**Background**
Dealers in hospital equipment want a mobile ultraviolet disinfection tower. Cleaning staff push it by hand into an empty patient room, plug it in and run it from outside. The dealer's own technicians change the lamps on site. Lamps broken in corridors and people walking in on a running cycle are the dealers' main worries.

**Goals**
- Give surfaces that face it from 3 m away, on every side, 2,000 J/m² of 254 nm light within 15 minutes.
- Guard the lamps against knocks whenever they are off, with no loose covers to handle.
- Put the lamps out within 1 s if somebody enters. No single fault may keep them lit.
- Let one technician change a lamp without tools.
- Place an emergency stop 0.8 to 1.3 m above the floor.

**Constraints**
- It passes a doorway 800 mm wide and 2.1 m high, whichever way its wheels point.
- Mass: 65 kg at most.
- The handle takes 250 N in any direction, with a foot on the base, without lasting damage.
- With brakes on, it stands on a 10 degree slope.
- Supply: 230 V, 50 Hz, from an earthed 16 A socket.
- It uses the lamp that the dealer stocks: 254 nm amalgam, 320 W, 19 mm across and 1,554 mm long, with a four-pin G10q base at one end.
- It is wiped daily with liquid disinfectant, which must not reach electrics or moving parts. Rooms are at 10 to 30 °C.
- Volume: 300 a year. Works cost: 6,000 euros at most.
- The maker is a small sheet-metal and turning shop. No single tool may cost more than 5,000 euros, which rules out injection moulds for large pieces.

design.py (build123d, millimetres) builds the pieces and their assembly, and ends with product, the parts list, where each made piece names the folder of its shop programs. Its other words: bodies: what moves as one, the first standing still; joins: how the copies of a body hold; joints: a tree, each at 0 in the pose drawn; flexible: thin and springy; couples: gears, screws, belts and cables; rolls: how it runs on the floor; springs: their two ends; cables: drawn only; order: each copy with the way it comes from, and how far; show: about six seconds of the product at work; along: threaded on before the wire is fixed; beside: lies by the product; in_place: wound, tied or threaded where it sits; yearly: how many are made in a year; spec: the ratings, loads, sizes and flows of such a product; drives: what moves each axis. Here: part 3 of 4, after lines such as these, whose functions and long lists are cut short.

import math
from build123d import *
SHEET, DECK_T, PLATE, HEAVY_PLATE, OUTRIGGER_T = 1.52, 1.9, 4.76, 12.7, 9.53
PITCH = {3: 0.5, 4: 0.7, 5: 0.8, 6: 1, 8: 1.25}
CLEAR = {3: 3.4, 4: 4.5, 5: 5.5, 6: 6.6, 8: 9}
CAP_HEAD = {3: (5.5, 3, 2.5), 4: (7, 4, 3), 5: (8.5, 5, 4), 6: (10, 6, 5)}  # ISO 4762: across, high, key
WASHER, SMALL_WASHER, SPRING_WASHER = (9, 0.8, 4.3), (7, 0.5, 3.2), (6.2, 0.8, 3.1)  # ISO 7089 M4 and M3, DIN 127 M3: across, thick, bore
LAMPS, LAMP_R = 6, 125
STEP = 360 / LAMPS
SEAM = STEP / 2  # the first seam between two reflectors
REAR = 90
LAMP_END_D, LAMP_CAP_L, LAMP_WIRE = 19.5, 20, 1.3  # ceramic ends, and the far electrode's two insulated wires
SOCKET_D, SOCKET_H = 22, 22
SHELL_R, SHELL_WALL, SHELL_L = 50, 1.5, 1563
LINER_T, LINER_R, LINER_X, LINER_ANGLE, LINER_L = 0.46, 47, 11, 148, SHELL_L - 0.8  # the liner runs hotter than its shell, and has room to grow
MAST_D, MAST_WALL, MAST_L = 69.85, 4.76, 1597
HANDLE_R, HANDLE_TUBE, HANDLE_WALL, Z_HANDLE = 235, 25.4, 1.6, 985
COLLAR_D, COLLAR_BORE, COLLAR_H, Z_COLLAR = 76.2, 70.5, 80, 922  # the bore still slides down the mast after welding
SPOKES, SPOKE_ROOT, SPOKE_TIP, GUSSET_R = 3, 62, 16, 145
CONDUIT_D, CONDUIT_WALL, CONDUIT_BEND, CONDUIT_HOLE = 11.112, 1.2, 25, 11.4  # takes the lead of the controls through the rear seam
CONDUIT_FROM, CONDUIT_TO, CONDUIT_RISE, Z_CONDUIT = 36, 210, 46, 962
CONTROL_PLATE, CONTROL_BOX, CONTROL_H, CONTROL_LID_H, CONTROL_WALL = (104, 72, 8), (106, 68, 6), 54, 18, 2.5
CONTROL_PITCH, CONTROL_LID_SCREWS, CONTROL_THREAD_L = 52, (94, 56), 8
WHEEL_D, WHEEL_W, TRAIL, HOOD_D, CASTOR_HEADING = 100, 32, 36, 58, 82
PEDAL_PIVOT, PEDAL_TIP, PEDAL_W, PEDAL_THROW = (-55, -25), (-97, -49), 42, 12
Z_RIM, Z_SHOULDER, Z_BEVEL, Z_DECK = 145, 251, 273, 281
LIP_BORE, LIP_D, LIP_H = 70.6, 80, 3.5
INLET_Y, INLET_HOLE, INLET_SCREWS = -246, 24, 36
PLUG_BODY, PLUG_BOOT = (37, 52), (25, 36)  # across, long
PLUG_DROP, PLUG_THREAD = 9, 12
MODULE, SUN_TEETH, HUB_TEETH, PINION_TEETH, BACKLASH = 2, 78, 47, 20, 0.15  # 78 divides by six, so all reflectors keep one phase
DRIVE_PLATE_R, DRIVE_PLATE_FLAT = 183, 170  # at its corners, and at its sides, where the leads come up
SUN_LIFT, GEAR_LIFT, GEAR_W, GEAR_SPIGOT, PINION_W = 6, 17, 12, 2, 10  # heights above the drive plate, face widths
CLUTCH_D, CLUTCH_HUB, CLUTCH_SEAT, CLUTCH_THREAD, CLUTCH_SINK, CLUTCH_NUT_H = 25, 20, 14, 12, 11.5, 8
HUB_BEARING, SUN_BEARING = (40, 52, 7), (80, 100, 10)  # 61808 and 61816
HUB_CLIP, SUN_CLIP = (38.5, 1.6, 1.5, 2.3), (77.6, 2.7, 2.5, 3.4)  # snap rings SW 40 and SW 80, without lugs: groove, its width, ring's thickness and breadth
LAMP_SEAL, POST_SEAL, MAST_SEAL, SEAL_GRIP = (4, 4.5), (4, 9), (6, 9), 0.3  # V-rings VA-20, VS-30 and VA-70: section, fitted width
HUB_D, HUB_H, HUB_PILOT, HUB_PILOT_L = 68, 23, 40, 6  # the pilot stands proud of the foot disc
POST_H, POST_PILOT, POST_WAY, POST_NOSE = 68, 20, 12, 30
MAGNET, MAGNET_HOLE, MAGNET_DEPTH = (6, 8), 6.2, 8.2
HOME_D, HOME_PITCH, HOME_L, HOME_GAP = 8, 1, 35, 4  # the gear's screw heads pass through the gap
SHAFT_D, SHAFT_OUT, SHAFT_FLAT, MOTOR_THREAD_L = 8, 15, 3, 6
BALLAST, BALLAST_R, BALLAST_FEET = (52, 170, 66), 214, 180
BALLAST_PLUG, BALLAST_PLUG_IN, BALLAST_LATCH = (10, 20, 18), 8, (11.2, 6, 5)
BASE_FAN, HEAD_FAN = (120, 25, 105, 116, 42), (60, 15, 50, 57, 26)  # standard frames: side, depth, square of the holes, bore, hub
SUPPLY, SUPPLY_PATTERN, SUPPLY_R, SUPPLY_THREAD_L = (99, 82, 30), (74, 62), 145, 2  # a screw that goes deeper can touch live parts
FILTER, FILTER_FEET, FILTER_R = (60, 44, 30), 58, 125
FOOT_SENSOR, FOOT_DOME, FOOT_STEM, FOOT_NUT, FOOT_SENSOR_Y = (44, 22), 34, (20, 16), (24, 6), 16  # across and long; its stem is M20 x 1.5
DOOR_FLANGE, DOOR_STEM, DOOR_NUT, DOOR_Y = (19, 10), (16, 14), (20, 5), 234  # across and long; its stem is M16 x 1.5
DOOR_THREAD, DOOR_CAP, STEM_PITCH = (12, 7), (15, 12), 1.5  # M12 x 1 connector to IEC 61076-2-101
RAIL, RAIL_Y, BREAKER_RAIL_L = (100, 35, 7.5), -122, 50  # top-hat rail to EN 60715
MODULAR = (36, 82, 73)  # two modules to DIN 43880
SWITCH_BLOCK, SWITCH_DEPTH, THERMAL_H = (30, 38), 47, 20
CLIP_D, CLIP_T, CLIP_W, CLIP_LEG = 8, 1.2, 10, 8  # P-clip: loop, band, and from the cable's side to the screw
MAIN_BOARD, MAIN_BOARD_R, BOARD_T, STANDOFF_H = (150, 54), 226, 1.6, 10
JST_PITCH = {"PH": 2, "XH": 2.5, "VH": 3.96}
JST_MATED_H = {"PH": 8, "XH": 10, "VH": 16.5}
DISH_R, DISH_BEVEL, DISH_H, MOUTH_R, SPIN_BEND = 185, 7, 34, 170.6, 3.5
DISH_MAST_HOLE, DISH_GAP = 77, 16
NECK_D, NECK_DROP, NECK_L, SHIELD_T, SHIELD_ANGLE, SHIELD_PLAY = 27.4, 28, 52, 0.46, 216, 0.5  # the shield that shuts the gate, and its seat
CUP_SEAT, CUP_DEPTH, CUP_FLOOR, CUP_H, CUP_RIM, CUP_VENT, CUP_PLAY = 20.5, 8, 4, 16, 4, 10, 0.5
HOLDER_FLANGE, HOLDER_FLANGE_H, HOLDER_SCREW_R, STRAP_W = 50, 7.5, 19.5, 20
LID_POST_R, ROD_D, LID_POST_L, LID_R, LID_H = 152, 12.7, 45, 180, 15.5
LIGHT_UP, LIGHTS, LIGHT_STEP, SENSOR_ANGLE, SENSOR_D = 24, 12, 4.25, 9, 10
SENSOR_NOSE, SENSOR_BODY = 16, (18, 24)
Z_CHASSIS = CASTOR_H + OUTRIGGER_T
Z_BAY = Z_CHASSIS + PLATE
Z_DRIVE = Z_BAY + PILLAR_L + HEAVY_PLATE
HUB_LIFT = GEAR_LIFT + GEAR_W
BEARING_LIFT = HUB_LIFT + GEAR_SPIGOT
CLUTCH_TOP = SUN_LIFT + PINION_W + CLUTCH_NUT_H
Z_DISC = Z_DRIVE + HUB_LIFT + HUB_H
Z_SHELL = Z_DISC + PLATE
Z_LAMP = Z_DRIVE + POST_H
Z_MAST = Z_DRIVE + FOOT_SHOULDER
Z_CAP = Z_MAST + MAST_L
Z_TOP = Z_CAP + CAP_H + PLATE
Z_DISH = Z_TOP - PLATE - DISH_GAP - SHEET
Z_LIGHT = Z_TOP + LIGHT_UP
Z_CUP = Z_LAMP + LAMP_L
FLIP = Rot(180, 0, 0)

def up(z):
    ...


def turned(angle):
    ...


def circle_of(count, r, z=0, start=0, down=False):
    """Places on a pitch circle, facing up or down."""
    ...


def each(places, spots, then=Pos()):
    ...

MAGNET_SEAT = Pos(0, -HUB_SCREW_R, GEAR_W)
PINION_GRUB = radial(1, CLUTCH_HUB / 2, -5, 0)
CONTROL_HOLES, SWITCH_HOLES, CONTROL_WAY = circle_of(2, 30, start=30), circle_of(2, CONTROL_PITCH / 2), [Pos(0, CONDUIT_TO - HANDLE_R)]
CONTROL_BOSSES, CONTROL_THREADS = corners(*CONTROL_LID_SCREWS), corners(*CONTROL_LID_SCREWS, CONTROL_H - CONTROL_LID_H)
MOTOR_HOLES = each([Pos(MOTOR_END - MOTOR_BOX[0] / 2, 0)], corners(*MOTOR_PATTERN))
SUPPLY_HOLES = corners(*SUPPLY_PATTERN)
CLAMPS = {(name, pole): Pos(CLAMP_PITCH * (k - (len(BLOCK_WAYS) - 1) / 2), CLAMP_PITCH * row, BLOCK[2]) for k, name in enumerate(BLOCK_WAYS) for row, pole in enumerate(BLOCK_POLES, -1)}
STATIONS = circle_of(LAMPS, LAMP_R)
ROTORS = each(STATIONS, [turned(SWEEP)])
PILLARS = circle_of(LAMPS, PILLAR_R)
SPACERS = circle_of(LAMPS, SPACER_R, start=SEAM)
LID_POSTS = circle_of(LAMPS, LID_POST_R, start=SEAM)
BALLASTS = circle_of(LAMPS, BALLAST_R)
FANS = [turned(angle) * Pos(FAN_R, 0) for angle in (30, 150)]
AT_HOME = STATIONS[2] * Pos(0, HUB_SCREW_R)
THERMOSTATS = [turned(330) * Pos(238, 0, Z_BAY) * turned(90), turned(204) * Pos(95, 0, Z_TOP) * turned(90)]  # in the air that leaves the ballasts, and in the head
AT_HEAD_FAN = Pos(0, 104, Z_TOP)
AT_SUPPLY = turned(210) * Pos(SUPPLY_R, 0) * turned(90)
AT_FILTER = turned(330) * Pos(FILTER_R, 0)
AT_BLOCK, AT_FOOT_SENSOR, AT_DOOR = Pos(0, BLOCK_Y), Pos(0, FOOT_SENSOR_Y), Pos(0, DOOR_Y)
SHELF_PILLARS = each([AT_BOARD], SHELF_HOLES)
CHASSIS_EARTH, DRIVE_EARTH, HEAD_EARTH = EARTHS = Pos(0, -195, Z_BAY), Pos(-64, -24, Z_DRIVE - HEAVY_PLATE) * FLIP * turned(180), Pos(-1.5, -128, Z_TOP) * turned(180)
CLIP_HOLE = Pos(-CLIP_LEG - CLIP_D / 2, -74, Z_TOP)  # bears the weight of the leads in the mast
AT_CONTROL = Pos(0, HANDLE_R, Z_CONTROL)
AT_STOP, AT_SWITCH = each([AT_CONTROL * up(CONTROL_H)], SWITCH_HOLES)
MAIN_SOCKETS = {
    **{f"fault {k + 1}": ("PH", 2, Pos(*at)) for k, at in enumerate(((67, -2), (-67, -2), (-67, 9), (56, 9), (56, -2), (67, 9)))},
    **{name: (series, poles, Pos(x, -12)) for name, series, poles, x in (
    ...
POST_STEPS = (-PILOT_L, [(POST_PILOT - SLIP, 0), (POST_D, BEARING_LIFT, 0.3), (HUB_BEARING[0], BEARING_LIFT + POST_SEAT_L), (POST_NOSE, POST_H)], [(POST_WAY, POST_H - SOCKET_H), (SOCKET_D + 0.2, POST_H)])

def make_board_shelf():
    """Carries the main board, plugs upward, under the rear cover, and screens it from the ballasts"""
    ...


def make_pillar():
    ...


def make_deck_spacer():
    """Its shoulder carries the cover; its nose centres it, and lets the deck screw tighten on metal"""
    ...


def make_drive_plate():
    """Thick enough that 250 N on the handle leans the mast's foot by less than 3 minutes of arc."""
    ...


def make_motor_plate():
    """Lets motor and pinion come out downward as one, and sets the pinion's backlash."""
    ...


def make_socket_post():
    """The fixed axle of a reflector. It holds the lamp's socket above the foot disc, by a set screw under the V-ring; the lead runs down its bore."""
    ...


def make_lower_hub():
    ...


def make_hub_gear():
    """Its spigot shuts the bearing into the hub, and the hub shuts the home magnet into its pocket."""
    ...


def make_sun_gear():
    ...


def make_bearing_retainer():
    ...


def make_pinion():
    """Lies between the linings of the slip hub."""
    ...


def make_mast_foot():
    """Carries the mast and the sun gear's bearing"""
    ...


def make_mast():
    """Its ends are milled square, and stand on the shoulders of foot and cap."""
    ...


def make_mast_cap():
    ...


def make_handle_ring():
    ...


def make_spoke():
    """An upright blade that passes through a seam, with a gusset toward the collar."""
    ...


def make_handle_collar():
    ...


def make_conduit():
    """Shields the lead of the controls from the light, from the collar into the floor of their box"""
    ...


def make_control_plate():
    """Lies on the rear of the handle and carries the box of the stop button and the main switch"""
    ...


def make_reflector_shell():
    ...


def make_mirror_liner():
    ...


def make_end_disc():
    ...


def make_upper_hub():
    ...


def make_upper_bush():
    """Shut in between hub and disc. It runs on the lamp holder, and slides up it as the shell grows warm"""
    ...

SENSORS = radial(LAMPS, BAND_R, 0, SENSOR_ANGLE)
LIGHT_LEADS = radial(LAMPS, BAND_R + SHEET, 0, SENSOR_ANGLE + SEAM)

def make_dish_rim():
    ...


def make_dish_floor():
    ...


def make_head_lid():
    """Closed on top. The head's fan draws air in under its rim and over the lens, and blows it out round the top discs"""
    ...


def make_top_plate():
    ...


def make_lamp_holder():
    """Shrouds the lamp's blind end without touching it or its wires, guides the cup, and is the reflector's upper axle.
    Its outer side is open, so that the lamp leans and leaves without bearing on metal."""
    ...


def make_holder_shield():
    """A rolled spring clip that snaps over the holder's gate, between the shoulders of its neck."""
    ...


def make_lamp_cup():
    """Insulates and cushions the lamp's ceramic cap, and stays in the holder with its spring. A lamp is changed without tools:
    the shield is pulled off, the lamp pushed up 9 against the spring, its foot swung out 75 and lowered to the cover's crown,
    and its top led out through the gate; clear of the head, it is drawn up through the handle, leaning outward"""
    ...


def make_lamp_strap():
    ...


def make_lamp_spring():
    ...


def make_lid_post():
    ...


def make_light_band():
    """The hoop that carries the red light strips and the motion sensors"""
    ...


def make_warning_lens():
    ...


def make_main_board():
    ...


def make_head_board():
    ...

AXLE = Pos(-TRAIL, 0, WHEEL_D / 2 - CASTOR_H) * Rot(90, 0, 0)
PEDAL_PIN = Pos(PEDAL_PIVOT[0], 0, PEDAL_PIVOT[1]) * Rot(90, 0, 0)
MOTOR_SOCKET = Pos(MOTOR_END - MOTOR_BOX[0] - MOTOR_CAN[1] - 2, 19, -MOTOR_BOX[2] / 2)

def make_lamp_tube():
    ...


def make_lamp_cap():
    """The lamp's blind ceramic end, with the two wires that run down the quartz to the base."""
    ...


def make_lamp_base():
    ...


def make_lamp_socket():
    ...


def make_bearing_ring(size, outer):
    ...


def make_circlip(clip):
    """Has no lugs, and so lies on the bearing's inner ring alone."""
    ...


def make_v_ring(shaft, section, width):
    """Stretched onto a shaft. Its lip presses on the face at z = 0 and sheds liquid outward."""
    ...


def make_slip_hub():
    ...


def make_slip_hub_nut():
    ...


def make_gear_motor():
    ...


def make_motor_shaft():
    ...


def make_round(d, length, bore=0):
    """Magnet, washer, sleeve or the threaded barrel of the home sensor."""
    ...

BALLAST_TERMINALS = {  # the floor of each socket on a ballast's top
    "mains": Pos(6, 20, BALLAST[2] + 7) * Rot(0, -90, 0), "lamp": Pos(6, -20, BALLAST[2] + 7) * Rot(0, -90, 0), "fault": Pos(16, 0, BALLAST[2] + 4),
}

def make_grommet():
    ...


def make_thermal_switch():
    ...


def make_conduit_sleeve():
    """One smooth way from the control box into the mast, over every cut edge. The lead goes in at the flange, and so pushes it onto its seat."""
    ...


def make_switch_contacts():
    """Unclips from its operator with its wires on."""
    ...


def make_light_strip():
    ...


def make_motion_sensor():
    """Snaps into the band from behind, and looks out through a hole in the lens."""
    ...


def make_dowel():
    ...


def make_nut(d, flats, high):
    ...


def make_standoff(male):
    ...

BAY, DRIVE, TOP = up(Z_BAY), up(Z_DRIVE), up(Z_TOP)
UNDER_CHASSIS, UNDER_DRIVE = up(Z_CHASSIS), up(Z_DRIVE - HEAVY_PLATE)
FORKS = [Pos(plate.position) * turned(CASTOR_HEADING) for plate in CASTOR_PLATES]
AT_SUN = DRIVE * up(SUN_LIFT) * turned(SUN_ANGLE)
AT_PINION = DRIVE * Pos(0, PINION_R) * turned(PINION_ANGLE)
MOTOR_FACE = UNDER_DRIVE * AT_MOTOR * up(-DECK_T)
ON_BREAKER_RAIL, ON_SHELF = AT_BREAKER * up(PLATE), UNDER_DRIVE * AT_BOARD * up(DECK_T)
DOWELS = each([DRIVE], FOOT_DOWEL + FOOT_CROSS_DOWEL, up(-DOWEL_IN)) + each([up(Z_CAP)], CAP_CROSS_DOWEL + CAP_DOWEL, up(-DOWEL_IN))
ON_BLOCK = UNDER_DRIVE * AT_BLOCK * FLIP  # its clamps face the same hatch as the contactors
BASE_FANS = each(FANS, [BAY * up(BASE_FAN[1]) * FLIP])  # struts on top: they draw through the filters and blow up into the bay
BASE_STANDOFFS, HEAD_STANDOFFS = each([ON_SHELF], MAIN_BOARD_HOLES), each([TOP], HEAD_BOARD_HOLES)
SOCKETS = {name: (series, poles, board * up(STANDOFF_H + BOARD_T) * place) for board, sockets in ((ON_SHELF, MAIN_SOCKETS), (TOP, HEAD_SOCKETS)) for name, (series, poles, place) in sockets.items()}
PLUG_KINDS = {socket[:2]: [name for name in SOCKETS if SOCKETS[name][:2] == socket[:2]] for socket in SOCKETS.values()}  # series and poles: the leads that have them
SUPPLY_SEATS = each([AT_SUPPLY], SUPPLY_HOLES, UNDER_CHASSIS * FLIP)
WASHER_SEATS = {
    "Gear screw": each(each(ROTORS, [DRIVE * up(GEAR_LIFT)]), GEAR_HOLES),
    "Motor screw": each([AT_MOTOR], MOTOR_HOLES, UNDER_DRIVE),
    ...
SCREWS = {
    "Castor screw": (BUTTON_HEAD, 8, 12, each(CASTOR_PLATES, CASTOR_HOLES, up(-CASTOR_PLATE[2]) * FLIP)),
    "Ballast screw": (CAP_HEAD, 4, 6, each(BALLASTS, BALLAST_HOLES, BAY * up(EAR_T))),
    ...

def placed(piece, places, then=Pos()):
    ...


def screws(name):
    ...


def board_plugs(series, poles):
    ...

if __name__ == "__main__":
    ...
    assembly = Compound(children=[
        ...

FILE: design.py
        AT_SWITCH * make_switch_contacts(),  # Main switch contacts-1
        *placed(make_round(29.6, 6, 22), [AT_STOP, AT_SWITCH], up(-CONTROL_WALL) * FLIP),  # Panel nut
        *placed(make_standoff(male=False), BASE_STANDOFFS),  # Base standoff
        *placed(make_standoff(male=True), HEAD_STANDOFFS),  # Head standoff
        ON_SHELF * up(-DECK_T) * make_board_shelf(),  # Board shelf-1
        ON_SHELF * up(STANDOFF_H) * make_main_board(),  # Main board-1
        TOP * up(STANDOFF_H) * make_head_board(),  # Head board-1
        *board_plugs("PH", 2),  # Connector PH2
        *board_plugs("PH", 3),  # Connector PH3
        *board_plugs("PH", 4),  # Connector PH4
        *board_plugs("PH", 5),  # Connector PH5
        *board_plugs("XH", 2),  # Connector XH2
        *board_plugs("XH", 3),  # Connector XH3
        *board_plugs("XH", 4),  # Connector XH4
        *board_plugs("XH", 5),  # Connector XH5
        *board_plugs("XH", 6),  # Connector XH6
        *board_plugs("XH", 7),  # Connector XH7
        *board_plugs("VH", 2),  # Connector VH2

        *placed(make_pillar(), PILLARS + SHELF_PILLARS, BAY),  # Pillar
        UNDER_DRIVE * make_drive_plate(),  # Drive plate-1
        *placed(make_deck_spacer(), SPACERS, DRIVE),  # Deck spacer
        MOTOR_FACE * make_motor_plate(),  # Motor plate-1
        MOTOR_FACE * make_gear_motor(),  # Gear motor-1
        AT_PINION * up(-HEAVY_PLATE - DECK_T) * make_motor_shaft(),  # Motor shaft-1
        AT_PINION * make_pinion(),  # Pinion-1
        AT_PINION * make_slip_hub(),  # Slip hub-1
        AT_PINION * up(SUN_LIFT + PINION_W) * make_slip_hub_nut(),  # Slip hub nut-1
        AT_SUN * make_sun_gear(),  # Sun gear-1
        AT_SUN * up(-DECK_T) * make_bearing_retainer(),  # Bearing retainer-1
        AT_SUN * make_bearing_ring(SUN_BEARING, outer=True),  # Sun bearing outer ring-1
        AT_SUN * make_bearing_ring(SUN_BEARING, outer=False),  # Sun bearing inner ring-1
        AT_SUN * up(SUN_BEARING[2]) * make_circlip(SUN_CLIP),  # Sun circlip-1
        *placed(make_socket_post(), STATIONS, DRIVE),  # Socket post
        *placed(make_grommet(), STATIONS, DRIVE * up(POST_STEPS[0])),  # Grommet
        *placed(make_bearing_ring(HUB_BEARING, outer=True), STATIONS, DRIVE * up(BEARING_LIFT)),  # Hub bearing outer ring
        *placed(make_bearing_ring(HUB_BEARING, outer=False), STATIONS, DRIVE * up(BEARING_LIFT)),  # Hub bearing inner ring
        *placed(make_circlip(HUB_CLIP), STATIONS, DRIVE * up(BEARING_LIFT + HUB_BEARING[2])),  # Hub circlip
        *placed(make_hub_gear(), ROTORS, DRIVE * up(GEAR_LIFT)),  # Hub gear
        *placed(make_lower_hub(), ROTORS, DRIVE * up(HUB_LIFT)),  # Lower hub
        ROTORS[2] * DRIVE * up(GEAR_LIFT) * MAGNET_SEAT * up(-MAGNET_DEPTH) * make_round(*MAGNET),  # Home magnet-1
        AT_HOME * DRIVE * up(GEAR_LIFT - HOME_GAP) * FLIP * make_round(HOME_D, HOME_L),  # Home sensor-1
        AT_HOME * UNDER_DRIVE * FLIP * make_nut(8, 13, 4),  # Home sensor nut-1
        *placed(make_thermal_switch(), THERMOSTATS),  # Thermal switch
        *placed(make_v_ring(POST_NOSE, *POST_SEAL), STATIONS, up(Z_DISC + HUB_PILOT_L)),  # Post seal

        DRIVE * make_mast_foot(),  # Mast foot-1
        up(Z_MAST) * make_mast(),  # Mast-1
        up(Z_CAP) * make_mast_cap(),  # Mast cap-1
        *placed(make_dowel(), DOWELS),  # Dowel
        up(Z_DECK + DECK_T + LIP_H) * make_v_ring(MAST_D, *MAST_SEAL),  # Mast seal-1
        up(Z_COLLAR) * make_handle_collar(),  # Handle collar-1
        *placed(make_spoke(), circle_of(SPOKES, 0, Z_HANDLE, SEAM), Rot(90, 0, 0) * up(-PLATE / 2)),  # Spoke
        up(Z_HANDLE) * turned(SEAM) * make_handle_ring(),  # Handle ring-1
        up(Z_CONDUIT) * turned(REAR) * make_conduit(),  # Conduit-1
        AT_CONTROL * up(-PLATE) * make_control_plate(),  # Control plate-1
        up(Z_CONDUIT) * turned(REAR) * make_conduit_sleeve(),  # Conduit sleeve-1

        *placed(make_end_disc(), each(ROTORS, [up(Z_DISC), up(Z_SHELL + SHELL_L)])),  # End disc
        *placed(make_reflector_shell(), ROTORS, up(Z_SHELL)),  # Reflector shell
        *placed(make_mirror_liner(), ROTORS, Pos(LINER_X, 0, Z_SHELL) * turned(180)),  # Mirror liner
        *placed(make_upper_hub(), ROTORS, up(Z_SHELL + SHELL_L + PLATE)),  # Upper hub
        *placed(make_upper_bush(), ROTORS, up(Z_SHELL + SHELL_L + PLATE)),  # Upper bush
        *placed(make_lamp_socket(), STATIONS, up(Z_LAMP)),  # Lamp socket
        *placed(make_lamp_base(), STATIONS, up(Z_LAMP)),  # Lamp base
        *placed(make_lamp_tube(), STATIONS, up(Z_LAMP)),  # Lamp tube
        *placed(make_lamp_cap(), STATIONS, up(Z_LAMP)),  # Lamp cap
        *placed(make_v_ring(LAMP_END_D, *LAMP_SEAL), STATIONS, up(Z_LAMP)),  # Lamp seal

        up(Z_DISH + DISH_H - SHEET) * FLIP * make_dish_rim(),  # Dish rim-1
        up(Z_DISH) * make_dish_floor(),  # Dish floor-1
        *placed(make_round(10, DISH_GAP, CLEAR[4]), LID_POSTS, up(Z_DISH + SHEET)),  # Dish spacer
        TOP * up(-PLATE) * make_top_plate(),  # Top plate-1
        *placed(make_lamp_holder(), STATIONS, TOP),  # Lamp holder
        *placed(make_holder_shield(), STATIONS, TOP * up(-NECK_DROP - NECK_L)),  # Holder shield
        *placed(make_lamp_cup(), STATIONS, up(Z_CUP)),  # Lamp cup
        *placed(make_lamp_spring(), STATIONS, up(Z_CUP + CUP_FLOOR)),  # Lamp spring
        *placed(make_lamp_strap(), STATIONS, TOP * up(HOLDER_FLANGE_H)),  # Lamp strap
        *placed(make_lid_post(), LID_POSTS, TOP),  # Lid post
        up(Z_LIGHT) * make_light_band(),  # Light band-1
        *placed(make_light_strip(), circle_of(LAMPS, 0, Z_LIGHT, SENSOR_ANGLE + SEAM)),  # LED strip
        *placed(make_motion_sensor(), each([up(Z_LIGHT)], SENSORS)),  # Motion sensor
        TOP * make_warning_lens(),  # Warning lens-1
        TOP * up(LID_POST_L) * FLIP * make_head_lid(),  # Head lid-1

        *placed(make_round(*WASHER), [seat for seats in WASHER_SEATS.values() for seat in seats]),  # Washer
        *placed(make_round(*SMALL_WASHER), SUPPLY_SEATS),  # Supply washer
        *placed(make_round(*SPRING_WASHER), SUPPLY_SEATS, up(SMALL_WASHER[1])),  # Supply lock washer
        *screws("Castor screw"),  # Castor screw
        *screws("Ballast screw"),  # Ballast screw
        *screws("Unit screw"),  # Unit screw
        *screws("Block screw"),  # Block screw
        *screws("Fan screw"),  # Fan screw
        *screws("Supply screw"),  # Supply screw
        *screws("Rail screw"),  # Rail screw
        *screws("Clip screw"),  # Clip screw
        *screws("Hatch screw"),  # Hatch screw
        *screws("Earth screw"),  # Earth screw
        *screws("Inlet screw"),  # Inlet screw
        *screws("Board screw"),  # Board screw
        *screws("Pillar screw"),  # Pillar screw
        *screws("Spacer screw"),  # Spacer screw
        *screws("Motor screw"),  # Motor screw
        *screws("Motor plate screw"),  # Motor plate screw
        *screws("Thermal switch screw"),  # Thermal switch screw
        *screws("Pinion set screw"),  # Pinion set screw
        *screws("Retainer screw"),  # Retainer screw
        *screws("Foot screw"),  # Foot screw
        *screws("Post screw"),  # Post screw
        *screws("Socket set screw"),  # Socket set screw
        *screws("Gear screw"),  # Gear screw
        *screws("Deck screw"),  # Deck screw
        *screws("Mast screw"),  # Mast screw
        *screws("Collar screw"),  # Collar screw
        *screws("Shell screw"),  # Shell screw
        *screws("Foot disc screw"),  # Foot disc screw
        *screws("Top disc screw"),  # Top disc screw
        *screws("Cap screw"),  # Cap screw
        *screws("Dish screw"),  # Dish screw
        *screws("Band screw"),  # Band screw
        *screws("Holder screw"),  # Holder screw
        *screws("Strap screw"),  # Strap screw
        *screws("Lid screw"),  # Lid screw
        *screws("Breaker rail screw"),  # Breaker rail screw
        *screws("Breaker plate screw"),  # Breaker plate screw
        *screws("Control box screw"),  # Control box screw
        *screws("Control lid screw"),  # Control lid screw
        *screws("Cover screw"),  # Cover screw
        *screws("Head fan screw"),  # Head fan screw
        *screws("Drive plate screw"),  # Drive plate screw
        *screws("Shelf screw"),  # Shelf screw
    ])


# ---- Wiring
def spot(place, x=0, y=0, z=0):
    return (place * Pos(x, y, z)).position


def way(place, x=0, y=0, z=1):
    return [round(v, 6) for v in spot(place, x, y, z) - place.position]


def lead(d, colour, *route, bends=()):
    """A cable along straight runs, with a bend of four diameters' radius at each corner where the runs leave room for it. bends: corners with a radius of their own."""
    points = [Vector(p) for p in route]
    runs = [b - a for a, b in zip(points, points[1:])]
    radii = [dict(bends).get(tuple(p), 4 * d) for p in points[1:]]
    wanted = [0, *(r * math.tan(math.radians(a.get_angle(b)) / 2) for r, a, b in zip(radii, runs, runs[1:])), 0]
    room = [min(1, 0.98 * run.length / max(a + b, 1)) for run, a, b in zip(runs, wanted, wanted[1:])]
    through = [(points[0], runs[0])]
    for k in range(1, len(runs)):
        back = wanted[k] * min(room[k - 1], room[k])
        through += [(points[k] - runs[k - 1].normalized() * back, runs[k - 1]), (points[k] + runs[k].normalized() * back, runs[k])]
    through.append((points[-1], runs[-1]))
    return {"d": d, "finish": f"{colour} plastic", "through": [["frame", list(p), list(run.normalized())] for p, run in through]}


def pair(colour, *route):
    """Two wires of 0.5 mm2 side by side: out in this colour, back in black."""
    points = [Vector(p) for p in route]
    across = [(k, (b - a).cross(Vector(0, 0, 1))) for k, (a, b) in enumerate(zip(points, points[1:]))]
    across = [(k, v.normalized()) for k, v in across if v.length > 0.1]
    apart = []
    for n in range(len(points)):
        before = [v for k, v in across if k < n][-1:]
        after = [v for k, v in across if k >= n][:1]
        apart.append(sum(before + after, Vector()).normalized() * JST_PITCH["XH"] / 2)
    return [lead(1.8, shade, *[p + v * side for p, v in zip(points, apart)]) for shade, side in ((colour, -1), ("black", 1))]


def from_plug(name, z):
    """The start of a route: out of a plug on a board, and up to the height z."""
    series, _, place = SOCKETS[name]
    top = spot(place, z=JST_MATED_H[series])
    return [top, (top.X, top.Y, z)]


def polar(angle, r, z):
    return spot(turned(angle), r, 0, z)


RAYS, GAPS = circle_of(LAMPS, 0), circle_of(LAMPS, 0, start=SEAM)  # toward each ballast, and between two
FLOOR, LOW, FEED, MID, HIGH = (Z_BAY + z for z in (3.5, 18, 35, 47, 63))  # the layers of the harness
RAIL_IN, RAIL_OUT, POLE_X = RAIL_Y + MODULAR[1] / 2, RAIL_Y - MODULAR[1] / 2, MODULAR[0] / 2
RISER_R = (DRIVE_PLATE_FLAT + BALLAST_R - BALLAST[0] / 2) / 2  # between the drive plate and a ballast
Z_LOOP, Z_ARCH = Z_DRIVE + 28, Z_TOP + 39  # the arches over the main board and the head board
CORD_D = 8.5
MAST_CLIP = CLIP_HOLE * Pos(CLIP_LEG + CLIP_D / 2, 0, CLIP_T + CLIP_D / 2)
TERMINALS = {name: [spot(ballast * BAY * place, z=BALLAST_PLUG[2]) for ballast in BALLASTS] for name, place in BALLAST_TERMINALS.items()}
BREAKER_IN, BREAKER_OUT = (spot(ON_BREAKER_RAIL, 0, side * MODULAR[1] / 2, 26) for side in (-1, 1))
FAULT_WAYS = [(0, ()), (0, ()), (1, (90, 60)), (3, range(210, 361, 30)), (2, range(270, 361, 30)), (1, (330, 360))]  # layer, and the angles passed
FEED_WAYS = [(34, -14), (22, 6), (-16, 6), (-22, -14), (-50, -76), (52, -76)]  # where each ballast's lead turns from the block toward it


def to_ballast(name, k, z):
    """The end of a route: up the inner face of a ballast, from the height z, and into its plug."""
    y, plug = BALLAST_TERMINALS[name].position.Y, TERMINALS[name][k]
    return [spot(RAYS[k], RISER_R, y, z), spot(RAYS[k], RISER_R, y, plug.Z), plug]


def from_block(name, pole, z):
    """The start of a route: out of a clamp of the distribution block, and down to the height z."""
    clamp = spot(ON_BLOCK * CLAMPS[name, pole])
    return [clamp, (clamp.X, clamp.Y, z)]


def from_board(name, z):
    """The start of a route: out of a plug on the main board, and down past the drive plate's edge to the height z."""
    x = MAIN_SOCKETS[name][2].position.X
    r = min(DRIVE_PLATE_R + 3.5, (RISER_R - 3 - abs(x) * math.sin(math.radians(SEAM))) / math.cos(math.radians(SEAM)))
    return [*from_plug(name, Z_LOOP), spot(GAPS[0], r, -x, Z_LOOP), spot(GAPS[0], r, -x, z)]


def fault_lead(k, layer, angles):
    z, plug = Z_LOOP - 7 + 3.2 * layer, TERMINALS["fault"][k]
    return lead(3, "grey", plug, (plug.X, plug.Y, z), *[polar(angle, BALLAST_R + 14, z) for angle in angles], *reversed(from_plug(f"fault {k + 1}", z)))


def up_the_mast(x, z):
    """From the height z under the mast's foot, and out under the head board, to the far side of the clip."""
    return [(x, -2, z), (x, -2, MAST_CLIP.position.Z), spot(MAST_CLIP, x, -26)]

MAINS_LEADS = [
    lead(CORD_D, "grey", (0, INLET_Y, Z_CHASSIS - PLUG_DROP - PLUG_BODY[1] - PLUG_BOOT[1]), (0, INLET_Y, 5), (30, -310, 5), (150, -440, 5), (370, -590, 5), (500, -760, 5), (660, -850, 5)),
    lead(6, "brown", (0, INLET_Y - 4, Z_CHASSIS + 20), *[polar(angle, 4 - INLET_Y, HIGH + 7) for angle in range(270, 179, -30)],
         spot(GAPS[2], 256, 26, HIGH + 7), spot(GAPS[2], 256, 26, FLOOR), spot(GAPS[2], 230, 8, FLOOR), BREAKER_IN),  # inlet to breaker
    lead(6, "brown", BREAKER_OUT, BREAKER_OUT + (0, 0, 19), spot(GAPS[2], 183, 40, BREAKER_OUT.Z + 19), spot(GAPS[2], 183, 40, MID + 7), (-60, -10, MID + 7), (0, -22, MID + 7), (44, -24, MID + 7),
         spot(AT_FILTER, -30, 0, MID + 7), spot(AT_FILTER, 56, 0, MID + 9), spot(AT_FILTER, 56, 0, LOW), spot(AT_FILTER, FILTER[0] / 2, 0, LOW)),  # breaker to filter
    lead(6, "brown", spot(AT_FILTER, -FILTER[0] / 2, -8, LOW), (60, -50, LOW + 2), (POLE_X, -56, LOW + 10), (POLE_X, RAIL_IN, LOW + 10)),  # filter to contactor 2
    lead(6, "brown", (POLE_X, RAIL_OUT, MID), (POLE_X + 1, RAIL_OUT - 22, MID), (-POLE_X - 1, RAIL_OUT - 22, MID), (-POLE_X, RAIL_OUT, MID)),  # contactor 2 to contactor 1
    lead(6, "brown", *from_block("feed", "neutral", LOW + 10), (-POLE_X, RAIL_IN, LOW + 10)),  # distribution block to contactor 1
    lead(5, "black", spot(AT_FILTER, -FILTER[0] / 2, 0, LOW), spot(AT_FILTER, -48, 0, LOW), (34, -20, LOW - 6), (-58, -20, LOW - 6), (-64, -66, LOW - 6), (-68, -70, MID),
         spot(AT_SUPPLY, 41, -14, MID), spot(AT_SUPPLY, 41, -14, LOW)),  # filter to supply
    *[lead(6, "black", *from_block(f"ballast {k + 1}", "neutral", FEED), (*FEED_WAYS[k], FEED), spot(ray, LAMP_R, 9, FEED), *to_ballast("mains", k, FEED)) for k, ray in enumerate(RAYS)],
]
EARTH_LEADS = [
    lead(3, "green", (0, INLET_Y + 6, Z_CHASSIS + 20), (0, INLET_Y + 6, Z_BAY + 30), spot(CHASSIS_EARTH, 0, -12, 30), spot(CHASSIS_EARTH, 0, -12, 5)),  # inlet to chassis
    lead(3, "green", spot(CHASSIS_EARTH, -2.5, -12, 3), spot(CHASSIS_EARTH, -10, -12, 3), (-63, -172, FLOOR), (-63, -125, FLOOR), (-58, -42, FLOOR), *reversed(from_block("feed", "earth", FLOOR))),  # chassis to block
    lead(3, "green", *from_block("filter", "earth", LOW + 8), spot(AT_FILTER, -55, 8, LOW + 6), spot(AT_FILTER, -42, 8, LOW), spot(AT_FILTER, -FILTER[0] / 2, 8, LOW)),  # block to the filter's earth terminal, which feeds the supply's
    lead(3, "green", *from_block("drive plate", "earth", MID - 6), spot(DRIVE_EARTH, 0, -12, DRIVE_EARTH.position.Z - MID + 6), spot(DRIVE_EARTH, 0, -12, 5)),  # block to drive plate
    lead(3, "green", *from_block("head", "earth", MID - 6), *up_the_mast(-2.5, MID - 6), spot(HEAD_EARTH, 0, -16, 3)),  # block to top plate
]
LAMP_LEADS = [lead(5, "white", spot(ray, LAMP_R, 0, Z_LAMP - SOCKET_H), spot(ray, LAMP_R, 0, FEED + 2), *to_ballast("lamp", k, FEED + 2)) for k, ray in enumerate(RAYS)]
CONTROL_LEADS = [
    lead(4.5, "grey", *from_board("motor", HIGH - 4), (70, 124, HIGH - 4), (28, 146, HIGH - 4), spot(MOTOR_FACE * MOTOR_SOCKET, 18), spot(MOTOR_FACE * MOTOR_SOCKET)),
    lead(3, "grey", *from_board("home", MID + 4), (40, 62, MID + 4), (-40, 62, MID + 4), spot(AT_HOME, z=MID + 4), spot(AT_HOME * DRIVE, z=GEAR_LIFT - HOME_GAP - HOME_L)),
    *[wire for n, fan, between in ((1, FANS[0], [(35, 60, MID - 8)]), (2, FANS[1], [(20, 46, MID - 4)]))
      for wire in pair("red", *from_board(f"fan {n}", MID - 4), *between, spot(fan, -BASE_FAN[0] / 2 - 10, 0, MID - 4), spot(fan, -BASE_FAN[0] / 2 - 10, 0, FLOOR + 4), spot(fan, -BASE_FAN[0] / 2, 0, FLOOR + 4))],
    *pair("red", *from_board("supply", MID), (0, 9, MID), (-66, -28, MID), spot(AT_SUPPLY, 30, 14, MID - 8), spot(AT_SUPPLY, 41, 14, MID - 8), spot(AT_SUPPLY, 41, 14, LOW)),
    *pair("yellow", *from_board("thermal", MID - 3), (95, 45, MID - 3), (95, -35, MID - 3), spot(GAPS[5], 190, 10, MID - 3), spot(THERMOSTATS[0], z=MID - 3 - Z_BAY), spot(THERMOSTATS[0], z=THERMAL_H)),
    lead(4, "yellow", *from_board("stop", HIGH - 3), (40, 22, HIGH - 3), (0, 5, HIGH - 3), (0, 5, Z_CONDUIT), (0, CONDUIT_TO, Z_CONDUIT), spot(AT_CONTROL * CONTROL_WAY[0], z=26),
         spot(AT_STOP, -SWITCH_BLOCK[0] / 2, 0, 26 - CONTROL_H), bends={(0, CONDUIT_TO, Z_CONDUIT): CONDUIT_BEND}),
    *pair("yellow", *[spot(switch, -SWITCH_BLOCK[0] / 2, side * 10, 26 - CONTROL_H) for switch, side in ((AT_STOP, 1), (AT_SWITCH, -1))]),
    lead(4.5, "grey", *from_board("head", MID + 7), (40, -2, MID + 7), *up_the_mast(1.5, MID + 7), spot(MAST_CLIP, 1.5, -26, Z_ARCH - MAST_CLIP.position.Z), *reversed(from_plug("base", Z_ARCH))),
    *[lead(4, "blue", *from_board(f"contactor {n}", z), *between, (x, RAIL_IN + 13, z), (x, RAIL_IN, z))
      for n, x, z, between in ((1, -POLE_X, HIGH - 3, [(90, 6, HIGH - 3), (56, RAIL_IN + 13, HIGH - 3)]), (2, POLE_X, HIGH + 2, [(100, 4, HIGH + 2), (60, RAIL_IN + 13, HIGH + 2)]))],
    lead(3, "grey", *from_board("foot sensor", MID + 9), spot(AT_FOOT_SENSOR, 30, 14, MID + 7), spot(AT_FOOT_SENSOR, z=MID + 7), spot(AT_FOOT_SENSOR, z=Z_CHASSIS + FOOT_STEM[1])),
    lead(4, "yellow", spot(AT_DOOR, z=Z_CHASSIS + DOOR_STEM[1]), spot(AT_DOOR, z=Z_DRIVE + 12), polar(STEP, DOOR_Y + 2, Z_LOOP + 2), *reversed(from_plug("door", Z_LOOP + 2))),
    *[fault_lead(k, *route) for k, route in enumerate(FAULT_WAYS)],
    *[lead(3, "grey", *from_plug(f"sensor {k + 1}", Z_ARCH - 7), spot(up(Z_LIGHT) * sensor, z=-45), spot(up(Z_LIGHT) * sensor, z=-SENSOR_BODY[1] - 0.26)) for k, sensor in enumerate(SENSORS)],
    *[wire for n, pads in enumerate(LIGHT_LEADS, 1) for wire in pair("red", *from_plug(f"light {n}", Z_ARCH - 10), spot(up(Z_LIGHT) * pads, z=-30), spot(up(Z_LIGHT) * pads))],
    *pair("red", *from_plug("head fan", Z_ARCH - 5), spot(AT_HEAD_FAN, 6, -HEAD_FAN[0] / 2 - 8, Z_ARCH - 5 - Z_TOP), spot(AT_HEAD_FAN, 6, -HEAD_FAN[0] / 2 - 8, 5), spot(AT_HEAD_FAN, 6, -HEAD_FAN[0] / 2, 5)),
    *pair("yellow", *from_plug("head thermal", Z_ARCH - 3), spot(THERMOSTATS[1], z=Z_ARCH - 3 - Z_TOP), spot(THERMOSTATS[1], z=THERMAL_H)),
]


# ---- The product
def copies(name, count, batch=1):
    """The names of count copies: the first so many, or a later batch of them."""
    return [f"{name}-{(batch - 1) * count + k + 1}" for k in range(count)]


def all_of(name):
    return copies(name, len(SCREWS[name][3]))


def washers(name):
    """The washers under the screws of this name."""
    owners = [owner for owner, seats in WASHER_SEATS.items() for _ in seats]
    return [f"Washer-{n}" for n, owner in enumerate(owners, 1) if owner == name]


def made(name, material, finish, **more):
    return {name: {"folder": name.lower().replace(" ", "_"), "material": material, "finish": finish, **more}}


def bought(what, material, finish, grams, threads=()):
    return {"bought": what, "material": material, "finish": finish, "grams": grams, **({"threads": list(threads)} if threads else {})}


def thread(d, place, depth, male=False, pitch=None):
    return {"male": male, "d": d, "pitch": pitch or PITCH[d], "from": list(spot(place)), "to": list(spot(place, z=-depth))}


def put(names, come=(0, 0, 1), travel=60):
    return {"put": [names] if isinstance(names, str) else names, "from": list(come), "travel": travel}


def driven_in(name, numbers):
    """A step for each of these screws, along its own axis."""
    return [put(f"{name}-{n}", way(SCREWS[name][3][n - 1]), 20) for n in numbers]


def past_fork(name, place, n):
    seen = (FORKS[n - 1].inverse() * place).position
    aside = {f"Castor {piece}-{n}": way(FORKS[n - 1], 0, -math.copysign(HOOD_D, seen.Y), 0) for piece in ("fork", "wheel", "pedal")}
    return put(name, BELOW, 20) | ({"aside": aside} if seen.X < -HOOD_D / 2 else {})


def earthed(n):
    return [put(f"Earth {piece}-{n}", way(EARTHS[n - 1]), 20) for piece in ("tag", "lock washer", "screw")]


def hinge(name, on, place, axis=(0, 0, 1), **more):
    return {"name": name, "type": "hinge", "on": on, "moves": name, "at": list(place.position), "axis": list(axis), **more}


SIX, FOUR, BELOW = range(1, LAMPS + 1), range(1, 5), (0, 0, -1)
PLUG_NAMES = {name: f"Connector {series}{poles}-{n}" for (series, poles), names in PLUG_KINDS.items() for n, name in enumerate(names, 1)}
JST_RATINGS = {"PH": (2, 0.15), "XH": (3, 0.3), "VH": (10, 0.9)}  # amperes, and grams a pole
ALUMINIUM, SOFT_ALUMINIUM, STEEL, STAINLESS = "aluminium 6061-T6", "aluminium 5052-H32", "mild steel S235", "stainless steel 304"
PALE, GREY, BLUE = "#dedfdc paint", "#a9adb3 paint", "#1287bd paint"
CASTOR = "hospital swivel castor with brake, 100 x 32 PU, nylon hood, plate 96 x 76, 100 kg"
LAMP = "UV-C amalgam lamp 254 nm, 320 W, 19 x 1554, G10q"
MOTOR = "5840-31ZY DC motor with self-locking worm gearbox and two-channel Hall encoder, 24 V 0.6 A, 10 rpm, 3.5 N m"
CLUTCH = "friction slip hub (torque limiter) 25 mm, bore 8, seat 14, set to 1.6 N m"
FAN = "axial fan with brushless motor, 120 x 120 x 25, ribbed frame, 24 V 4 W"
SMALL_FAN = "axial fan with brushless motor, 60 x 60 x 15, 24 V 1.7 W, 30 m3/h"
STATION = "control station enclosure for two 22 mm operators, 106 x 68 x 54, die-cast, with gasket"
STOP = "emergency stop button 22 mm, 40 mm mushroom, twist release, 2 NC, 10 A"
SWITCH = "rotary selector switch 22 mm, off and on, 2 NO, 24 V 3 A"
TABLET = "wipeable 8 inch tablet with carrying grip, Bluetooth LE, accelerometer and its own protected battery"
SMALL_BEARING, LARGE_BEARING = "ball bearing 61808-2RS, 40 x 52 x 7", "ball bearing 61816-2RS, 80 x 100 x 10"

product = {
    "name": "UV-C disinfection tower with six turning reflectors",
    "yearly": 300,
    "pieces": {
        **made("Chassis", STEEL, PALE), **made("Outrigger", STEEL, PALE), **made("Cord hook", "structural steel S355", PALE),
        **made("Service hatch", STAINLESS, "stainless steel"), **made("Board shelf", STAINLESS, "stainless steel"), **made("Breaker plate", ALUMINIUM, "aluminium"),
        **made("Cover lug", STEEL, PALE), **made("Rear cover", "ABS V0", GREY), **made("Conduit", STEEL, PALE), **made("Control plate", STEEL, PALE), **made("Lamp cup", "PTFE", "white plastic"),
        **made("Base cover", "ABS V0", GREY), **made("Deck", STAINLESS, "polished stainless steel"), **made("Deck lip", ALUMINIUM, "aluminium"),
        **made("Pillar", ALUMINIUM, "aluminium"), **made("Deck spacer", ALUMINIUM, "aluminium"), **made("Drive plate", ALUMINIUM, "aluminium"),
        **made("Pinion", "stainless steel 303", "stainless steel"), **made("Sun gear", ALUMINIUM, "dark grey anodised aluminium"),
        **made("Motor plate", STAINLESS, "stainless steel"), **made("Bearing retainer", STAINLESS, "stainless steel"), **made("Hub gear", "acetal (POM)", "white plastic"),
        **made("Socket post", ALUMINIUM, "aluminium"), **made("Lower hub", ALUMINIUM, "aluminium"),
        **made("Mast foot", ALUMINIUM, "aluminium"), **made("Mast", ALUMINIUM, "anodised aluminium"), **made("Mast cap", ALUMINIUM, "aluminium"),
        **made("Handle collar", STEEL, PALE), **made("Spoke", STEEL, PALE), **made("Handle ring", STEEL, PALE),
        **made("End disc", ALUMINIUM, "polished aluminium"), **made("Reflector shell", "aluminium 6063-T6", BLUE),
        **made("Mirror liner", "aluminium 1050-H14", "polished aluminium"),  # the sheet comes brightened and anodised for UV, under a film
        **made("Upper hub", ALUMINIUM, "aluminium"), **made("Upper bush", "PTFE", "white plastic"),
        **made("Dish rim", SOFT_ALUMINIUM, PALE), **made("Dish floor", SOFT_ALUMINIUM, PALE), **made("Head lid", SOFT_ALUMINIUM, PALE), **made("Top plate", ALUMINIUM, "aluminium"),
        **made("Lamp holder", ALUMINIUM, "anodised aluminium"), **made("Lamp spring", STAINLESS, "stainless steel"), **made("Lamp strap", STAINLESS, "stainless steel"),
        **made("Lid post", ALUMINIUM, "aluminium"), **made("Light band", SOFT_ALUMINIUM, "aluminium"), **made("Warning lens", "acrylic", "#ee1428 clear"),
        **made("Main board", "FR4", "green plastic"), **made("Head board", "FR4", "green plastic"),
        **made("Terminal hatch", STAINLESS, "stainless steel"), **made("Holder shield", "stainless spring steel 301", "stainless steel", flexible=True),
        "Castor plate": bought(CASTOR, "zinc steel", "zinc steel", 220),
        "Castor fork": bought(CASTOR, "PA6", "#c4c4c0 plastic", 190),
        "Castor wheel": bought(CASTOR, "polyurethane on nylon", "#45484b plastic", 190),
        "Castor pedal": bought(CASTOR, "PA6", "#b4b4b2 plastic", 20),
        "Lamp tube": bought(LAMP, "quartz glass", "#ffffff glowing plastic", 220),
        "Lamp cap": bought(LAMP, "ceramic", "white ceramic", 20),
        "Lamp base": bought(LAMP, "ceramic", "#f0b088 ceramic", 25),
        "Lamp socket": bought("ceramic lamp socket G10q, 600 V 4 A, with push-in terminals", "ceramic", "white ceramic", 20),
        "Lamp ballast": bought("electronic preheat ballast 230 V for one amalgam lamp of 2.1 A, loss 25 W, with fault contact and thermal cut-out", "aluminium", "aluminium", 900),
        "Ballast plug": bought("coded plug-in terminal block, 4 poles, 5 mm pitch, 630 V 12 A", "PA6 V0", "green plastic", 6),
        **{name: bought(f"V-ring {size}, silicone", "silicone", "light grey rubber", grams) for name, size, grams in (("Lamp seal", "VA-20", 1.1), ("Post seal", "VS-30", 3.6), ("Mast seal", "VA-70", 12))},
        "Seam strip": bought("EPDM H profile for 3 mm sheet, 8 wide, cut 222 long", "rubber EPDM", "#b9bcc0 rubber", 5),
        "Deck seal": bought("self-adhesive EPDM lip profile 16 x 5, joined to a ring of 381", "rubber EPDM", "#e4e6e6 rubber", 42),
        "Window cap": bought("tethered blind grommet for a 40 mm hole in 3 mm sheet, clear silicone, IP65", "silicone", "#d5dade rubber", 9),
        "Rating plate": bought("self-adhesive polyester rating plate 99 x 56", "PET", "#c3c7cd plastic", 2.3),
        "Dust filter": bought("washable round dust filter for a 120 mm fan, with a rim of magnet strip", "flexible ferrite magnet", "black plastic", 18),
        "Head fan frame": bought(SMALL_FAN, "PBT-GF30", "black plastic", 25),
        "Head fan rotor": bought(SMALL_FAN, "PBT-GF30", "dark grey plastic", 17),
        "Head fan guard": bought("pressed finger guard for a 60 mm fan", "zinc steel", "zinc steel", 14),
        "Control box": bought(STATION, "aluminium", PALE, 125, [thread(3, hole, CONTROL_THREAD_L) for hole in CONTROL_THREADS]),
        "Control box lid": bought(STATION, "aluminium", "#f2c500 paint", 80),
        "Slip hub": bought(CLUTCH, "steel", "blackened steel", 48, [thread(CLUTCH_THREAD, up(CLUTCH_TOP), CLUTCH_NUT_H + 0.5, True, 1), thread(4, PINION_GRUB[0], (CLUTCH_HUB - SHAFT_D) / 2)]),
        "Slip hub nut": bought(CLUTCH, "steel", "blackened steel", 18, [thread(CLUTCH_THREAD, up(CLUTCH_NUT_H), CLUTCH_NUT_H, False, 1)]),
        "Breaker rail": bought("top-hat rail EN 60715 35 x 7.5, 50 long", "zinc steel", "zinc steel", 17),
        "Fan frame": bought(FAN, "PBT-GF30", "black plastic", 105),
        "Fan rotor": bought(FAN, "PBT-GF30", "dark grey plastic", 70),
        "Fan guard": bought("pressed finger guard for a 120 mm fan", "zinc steel", "zinc steel", 55),
        "Power supply": bought("enclosed power supply 230 V to 24 V 50 W, 2.2 A", "aluminium", "aluminium", 230, [thread(3, hole * FLIP, SUPPLY_THREAD_L) for hole in SUPPLY_HOLES]),
        "Mains filter": bought("mains EMC filter 250 V 16 A", "tinned steel", "steel", 160),
        "Distribution block": bought("distribution terminal block L, N and PE, 3 x 10 push-in clamps for 2.5 mm2, finger-safe, 450 V 24 A", "PA6 V0", "grey plastic", 60),
        "Foot sensor": bought("PIR motion detector with M20 stem, 24 V, 3 m, 360 x 180 degrees, IP65, solid-state contact that is closed only while it has power and sees nobody", "PC", "white plastic", 40,
                              [thread(FOOT_STEM[0], up(FOOT_STEM[1]), FOOT_STEM[1], True, STEM_PITCH)]),
        "Door socket": bought("M12 panel socket, 4 poles, 60 V 4 A, IP67, M16 stem, with lead", "brass", "nickel", 22,
                              [thread(DOOR_STEM[0], up(DOOR_STEM[1]), DOOR_STEM[1], True, STEM_PITCH), thread(DOOR_THREAD[0], up(-DOOR_FLANGE[1]) * FLIP, DOOR_THREAD[1], False, 1)]),
        "Door cap": bought("M12 blind cap for a panel socket, IP67, without contacts", "PA6", "black plastic", 3, [thread(DOOR_THREAD[0], up(DOOR_THREAD[1] - 1), DOOR_THREAD[1] - 1, True, 1)]),
        **{name: bought(f"gland locknut M{d} x {STEM_PITCH}", "brass", "nickel", grams, [thread(d, up(high), high, False, STEM_PITCH)])
           for name, d, high, grams in (("Foot sensor nut", FOOT_STEM[0], FOOT_NUT[1], 9), ("Door socket nut", DOOR_STEM[0], DOOR_NUT[1], 6))},
        "Remote control": bought(TABLET, "PC-ABS", "light grey plastic", 520),
        "Remote screen": bought(TABLET, "glass", "black plastic", 50),
        "Mounting rail": bought("top-hat rail EN 60715 35 x 7.5, 100 long", "zinc steel", "zinc steel", 35),
        "Breaker": bought("residual-current circuit breaker RCBO 230 V C16 30 mA, with rail clip", "PA6 V0", "light grey plastic", 200),
        "Contactor": bought("modular contactor 2 NO 230 V 25 A with NC mirror contact, coil 24 V DC, with rail clip", "PA6 V0", "light grey plastic", 230),
        "Rail end clip": bought("end clip for 35 mm rail", "PA6", "dark grey plastic", 10),
        "Earth tag": bought("earth ring terminal M4, 4 mm2", "tinned copper", "tin", 2),
        "Mains inlet": bought("locking mains inlet 2P+E 250 V 16 A, flanged", "PA6 V0", "black plastic", 25, [thread(INLET_HOLE, up(-PLUG_DROP), PLUG_THREAD, True, 1.5)]),
        "Cord plug": bought("locking cord connector 2P+E 250 V 16 A, with cord grip and bend relief", "PA6 V0", "black plastic", 60, [thread(INLET_HOLE, Pos(), PLUG_THREAD, False, 1.5)]),
        "Stop button bezel": bought(STOP, "PA6", "yellow plastic", 18, [thread(22, Pos(), 14, True, 1.5)]),
        "Stop button head": bought(STOP, "PA6", "red plastic", 16),
        "Stop button contacts": bought(STOP, "PA6", "dark grey plastic", 30),
        "Main switch bezel": bought(SWITCH, "PA6", "black plastic", 18, [thread(22, Pos(), 14, True, 1.5)]),
        "Main switch knob": bought(SWITCH, "PA6", "black plastic", 8),
        "Main switch contacts": bought(SWITCH, "PA6 V0", "dark grey plastic", 50),
        "Panel nut": bought("panel ring nut M22 x 1.5", "PA6", "black plastic", 3, [thread(22, up(6), 6, False, 1.5)]),
        "Base standoff": bought("hexagon standoff M3 x 10, tapped through", "brass", "brass", 2, [thread(3, up(STANDOFF_H), STANDOFF_H)]),
        "Head standoff": bought("hexagon standoff M3 x 10, male and female", "brass", "brass", 2, [thread(3, Pos(), 5, True), thread(3, up(STANDOFF_H), 6)]),
        **{f"Connector {series}{n}": bought(f"JST {series} connector, {n} poles, {JST_RATINGS[series][0]} A, header with plug", "PA6 V0", "white plastic", JST_RATINGS[series][1] * n) for series, n in PLUG_KINDS},
        "Gear motor": bought(MOTOR, "zinc alloy", "zinc alloy", 390, [thread(4, hole, MOTOR_THREAD_L) for hole in MOTOR_HOLES]),
        "Motor shaft": bought(MOTOR, "steel", "steel", 18),
        "Sun bearing outer ring": bought(LARGE_BEARING, "bearing steel", "ground steel", 70),
        "Sun bearing inner ring": bought(LARGE_BEARING, "bearing steel", "ground steel", 82),
        "Hub bearing outer ring": bought(SMALL_BEARING, "bearing steel", "ground steel", 15),
        "Hub bearing inner ring": bought(SMALL_BEARING, "bearing steel", "ground steel", 17),
        "Sun circlip": bought("snap ring SW 80 x 2.5, circlip without lugs", "spring steel", "blackened spring steel", 17) | {"flexible": True},
        "Hub circlip": bought("snap ring SW 40 x 1.5, circlip without lugs", "spring steel", "blackened spring steel", 3.4) | {"flexible": True},
        "Home magnet": {"bought": "MAGNET 6x8"},
        "Dowel": {"bought": "ISO2338 5x12"},
        "Home sensor": bought("Hall sensor M8 x 1, 35 long, 24 V, NPN", "brass", "nickel", 12, [thread(HOME_D, up(HOME_L), HOME_L, True, HOME_PITCH)]),
        "Home sensor nut": {"bought": "ISO4035 M8x1"},
        "Thermal switch": bought("bimetal thermostat KSD301, opens at 60 C, 10 A", "bakelite", "black plastic", 6),
        "Grommet": bought("barbed push-in sleeve grommet for a 12 mm bore", "silicone", "black rubber", 2),
        "Conduit sleeve": bought("PTFE cable sleeve 8 x 6, 222 long, one end flanged", "PTFE", "white plastic", 11) | {"flexible": True},
        "Mast lead clip": bought(f"nylon loop clip for {CLIP_D} mm of cable, M4 eye", "PA6", "black plastic", 0.8),
        "Washer": {"bought": "ISO7089 M4"}, "Supply washer": {"bought": "ISO7089 M3"},
        "Supply lock washer": bought("spring lock washer M3, DIN 127 B, 3.1 x 6.2 x 0.8", "spring steel", "zinc steel", 0.1),
        "Earth lock washer": bought("toothed lock washer DIN 6798 A M4", "spring steel", "zinc steel", 0.2),
        "Dish spacer": bought("aluminium spacer 10 x 4.5 x 16", "aluminium", "aluminium", 2.7),
        "LED strip": bought("self-adhesive LED strip, 12 red lamps, 24 V 2 W", "polyimide", "#ff7a40 glowing plastic", 3),
        "Motion sensor": bought("PIR motion detector, snap-in 10 mm, 24 V, 5 m, 120 degrees, solid-state contact that is closed only while it has power and sees nobody", "HDPE", "#7a6a6c plastic", 8),
        **{name: {"bought": f"{'ISO4762' if heads is CAP_HEAD else 'ISO7380' if heads else 'ISO4026'} M{d}x{length}", "finish": "stainless steel"} for name, (heads, d, length, _) in SCREWS.items()},
        "Socket set screw": bought("socket set screw M4 x 4, brass point", "stainless steel", "stainless steel", 0.3, [thread(4, Pos(), 4, True)]),  # a steel point would crack the ceramic
    },
    "bodies": {
        "frame": ["Chassis-1"],
        "motor": ["Motor shaft-1", "Slip hub-1", "Slip hub nut-1", "Pinion-1", "Pinion set screw-1"],
        "sun": ["Sun gear-1", "Sun bearing outer ring-1", "Bearing retainer-1", *all_of("Retainer screw")],
        **{f"reflector {n}": [
            *(f"{piece}-{n}" for piece in ("Reflector shell", "Mirror liner", "Lower hub", "Hub gear", "Hub bearing outer ring", "Upper hub", "Upper bush")),
            *copies("End disc", 2, n), *copies("Shell screw", 4, n), *copies("Gear screw", 3, n), *copies("Washer", 3, n), *copies("Foot disc screw", 3, n), *copies("Top disc screw", 3, n),
            *(["Home magnet-1"] if n == 3 else [])] for n in SIX},
        **{f"{body} {n}": [f"Castor {piece}-{n}"] for n in FOUR for body, piece in (("swivel", "fork"), ("wheel", "wheel"), ("pedal", "pedal"))},
        **{f"fan {n}": [f"Fan rotor-{n}"] for n in (1, 2)},
        "head fan": ["Head fan rotor-1"],
        "stop button": ["Stop button head-1"],
        "main switch": ["Main switch knob-1"],
    },
    "joins": [
        *[[name, "Chassis-1", "weld"] for name in copies("Outrigger", 4) + copies("Cord hook", 2) + copies("Cover lug", 4)],  # MIG fillets
        *[[spoke, other, "weld"] for spoke in copies("Spoke", SPOKES) for other in ("Handle collar-1", "Handle ring-1")],  # TIG fillets
        ["Conduit-1", "Handle collar-1", "weld"], ["Conduit-1", "Control plate-1", "weld"], ["Control plate-1", "Handle ring-1", "weld"],  # the plate is welded from below only
        ["Dish floor-1", "Dish rim-1", "weld"],  # laser seam, ground flush
        *[[lip, "Deck-1", "glue"] for lip in copies("Deck lip", LAMPS + 1)], ["Deck seal-1", "Deck-1", "glue"],
        *[[f"Grommet-{n}", f"Socket post-{n}", "press"] for n in SIX],
        *[[f"Holder shield-{n}", f"Lamp holder-{n}", "snap"] for n in SIX],
        *[[f"Dowel-{n}", "Mast foot-1" if n < 3 else "Mast cap-1", "press"] for n in FOUR],
        *[[f"{seal}-{n}", f"{shaft}-{n}", "press"] for n in SIX for seal, shaft in (("Lamp seal", "Lamp base"), ("Post seal", "Socket post"))], ["Mast seal-1", "Mast-1", "press"],
        *[[plug, f"Lamp ballast-{n}", "snap"] for n in SIX for plug in copies("Ballast plug", 3, n)],
        *[[name, "Base cover-1", "glue"] for name in copies("Seam strip", 2) + copies("Rating plate", 2)], ["Window cap-1", "Rear cover-1", "press"],
        *[[mat, "Chassis-1", "magnet"] for mat in copies("Dust filter", 2)],
        ["Breaker-1", "Breaker rail-1", "clamp"],
        *[[name, "Mounting rail-1", "clamp"] for name in copies("Contactor", 2) + copies("Rail end clip", 2)],
        *[[f"LED strip-{n}", "Light band-1", "glue"] for n in SIX],
        *[[f"Motion sensor-{n}", "Light band-1", "snap"] for n in SIX],
        *[[plug, "Main board-1" if name in MAIN_SOCKETS else "Head board-1", "solder"] for name, plug in PLUG_NAMES.items()],
    ],
    "joints": [
        hinge("motor", "frame", AT_PINION),
        hinge("sun", "frame", AT_SUN),
        *[hinge(f"reflector {n}", "frame", STATIONS[n - 1] * DRIVE * up(BEARING_LIFT)) for n in SIX],
        *[hinge(f"swivel {n}", "frame", FORKS[n - 1]) for n in FOUR],
        *[hinge(f"wheel {n}", f"swivel {n}", FORKS[n - 1] * AXLE, way(FORKS[n - 1] * AXLE)) for n in FOUR],
        *[hinge(f"pedal {n}", f"swivel {n}", FORKS[n - 1] * PEDAL_PIN, way(FORKS[n - 1] * PEDAL_PIN), range=[0, PEDAL_THROW], holds_by=[f"Castor pedal-{n}", f"Castor fork-{n}"]) for n in FOUR],
        *[hinge(f"fan {n}", "frame", fan, way(fan)) for n, fan in enumerate(BASE_FANS, 1)],
        hinge("head fan", "frame", AT_HEAD_FAN),
        hinge("stop button", "frame", AT_STOP, way(AT_STOP), type="slide", range=[-5, 0], holds_by=["Stop button head-1", "Stop button bezel-1"]),  # a twist lets it go
        hinge("main switch", "frame", AT_SWITCH, way(AT_SWITCH), range=[0, 90], holds_by=["Main switch knob-1", "Main switch bezel-1"]),
    ],
    "couples": [
        {"follows": "sun", "drive": "reflector 1", "ratio": -HUB_TEETH / SUN_TEETH, "between": ["Sun gear-1", "Hub gear-1"]},
        {"follows": "motor", "drive": "sun", "ratio": -SUN_TEETH / PINION_TEETH, "between": ["Pinion-1", "Sun gear-1"]},
        *[{"follows": f"reflector {n}", "drive": "sun", "ratio": -SUN_TEETH / HUB_TEETH, "between": [f"Hub gear-{n}", "Sun gear-1"]} for n in SIX[1:]],
    ],
    "drives": [
        # The driver holds the 3.5 N m motor to 0.32 A or 1.44 N m. Through 2.35:1 at 90% that is 3 N m, against 1.8 N m of friction at most;
        # a shell's edge then stalls at 61 N on a finger. The pinion takes 45 N sideways in running, and 76 N when stalled.
        # The motor has power only while the sensors see nobody. Its encoder gives the angle from home and shows a stall at once, and the drive backs off.
        # The slip hub gives at 1.6 N m, so two hands on the shells turn them, free a finger or shut them with the power off.
        {"joint": "reflector 1", "by": ["Gear motor-1", "Motor shaft-1"], "rated": 3, "peak": 3, "speed": 24, "brake": False},
        *[{"joint": f"fan {n}", "by": [f"Fan frame-{n}", f"Fan rotor-{n}"], "rated": 0.008, "peak": 0.015, "speed": 13800, "brake": False} for n in (1, 2)],
        {"joint": "head fan", "by": ["Head fan frame-1", "Head fan rotor-1"], "rated": 0.0015, "peak": 0.003, "speed": 24000, "brake": False},
    ],
    "rolls": {"along": way(FORKS[0], 1, 0, 0), "wheels": [[f"wheel {n}", f"Castor wheel-{n}"] for n in FOUR]},
    "springs": [{"copy": f"Lamp spring-{n}", "from": ["frame", list(spot(STATIONS[n - 1], z=Z_CUP + CUP_FLOOR))], "to": ["frame", list(spot(STATIONS[n - 1], z=Z_TOP + HOLDER_FLANGE_H))]} for n in SIX],
    # 230 V, 9.2 A: wall plug, cord, inlet, 16 A breaker (which, with the plug, isolates), filter; from there to the 24 V supply, and through
    #   two contactors in series and the distribution block to six ballasts. Each ballast feeds its lamp by a plugged four-core lead up the socket post.
    # Earth: chassis, drive plate and top plate each have a wire on a screw of their own, on bare metal; deck, mast and hatches are bolted to them.
    #   These three wires, those of the six ballasts and that of filter and supply each have a clamp of their own in the block.
    # 24 V, 2.2 A from the supply, plug "supply", fused at 2 A and clamped: fans 0.3 A (plugs "fan"), home sensor ("home"), foot sensor ("foot sensor"), and by the seven-core
    #   harness in the mast ("head") the head board, which feeds six LED strips, 0.5 A ("light"), the head's fan ("head fan") and six motion sensors ("sensor").
    # 24 V, first channel, 0.1 A: one contact each of stop button and main switch ("stop"), the base's thermal switch ("thermal"), the coil of contactor 1,
    #   and a transistor that a watchdog holds on only while the controller pulses it and both guard loops are closed.
    # 24 V, second channel, 0.45 A: their other contacts, then a self-holding relay, which feeds the coil of contactor 2 and the DRV8871 of the motor ("motor"),
    #   limited to 0.32 A. Either guard loop drops the relay without software, and it stays off until a fresh start from the remote control.
    # 24 V, two guard loops, 12 mA, each with a switched feed and a return of its own. Loop 1: one door contact ("door"), the head's thermal switch ("head thermal"),
    #   sensors 1, 3 and 5. Loop 2: the other door contact, the foot sensor, sensors 2, 4 and 6. Each looks all round; motion, a dead sensor, a loose plug or a broken
    #   core opens it. The controller breaks each feed for 0.5 ms ten times a second, and stops if that return stays up: so a short to 24 V or to the other loop is found.
    #   A start needs both loops to have opened as the operator left, which finds a bridged one.
    # The contactors' mirror contacts ("contactor") light the red ring without software while either is closed, and bar a start if one has welded.
    # 3.3 V, 0.4 A from a converter on the main board: controller with Bluetooth radio, buzzer, the motor's encoder ("motor"), six ballast fault contacts ("fault").
    # No plug fits a socket with another pin-out. Main board: supply VH2; fault contacts PH2, home PH3, stop PH4, door PH5; fans XH2, thermal XH3, contactors XH4,
    #   foot sensor XH5, motor XH6, head XH7. Head board: LED strips and fan XH2, thermal XH3, sensors XH4, base XH7.
    # The remote control calls five times a second while it hangs still on the door; the lamps go out 0.6 s after its last call.
    "cables": MAINS_LEADS + EARTH_LEADS + LAMP_LEADS + CONTROL_LEADS,
    "order": [
        {"put": ["Chassis-1"]},
        put(copies("Outrigger", 4), BELOW), put(copies("Cord hook", 2), BELOW), put(copies("Cover lug", 4)),
        *[put([f"Castor {piece}-{n}" for piece in ("plate", "fork", "wheel", "pedal")], BELOW) for n in FOUR],
        *[past_fork(name, place, k // 4 + 1) for k, (name, place) in enumerate(zip(all_of("Castor screw"), SCREWS["Castor screw"][3]))],
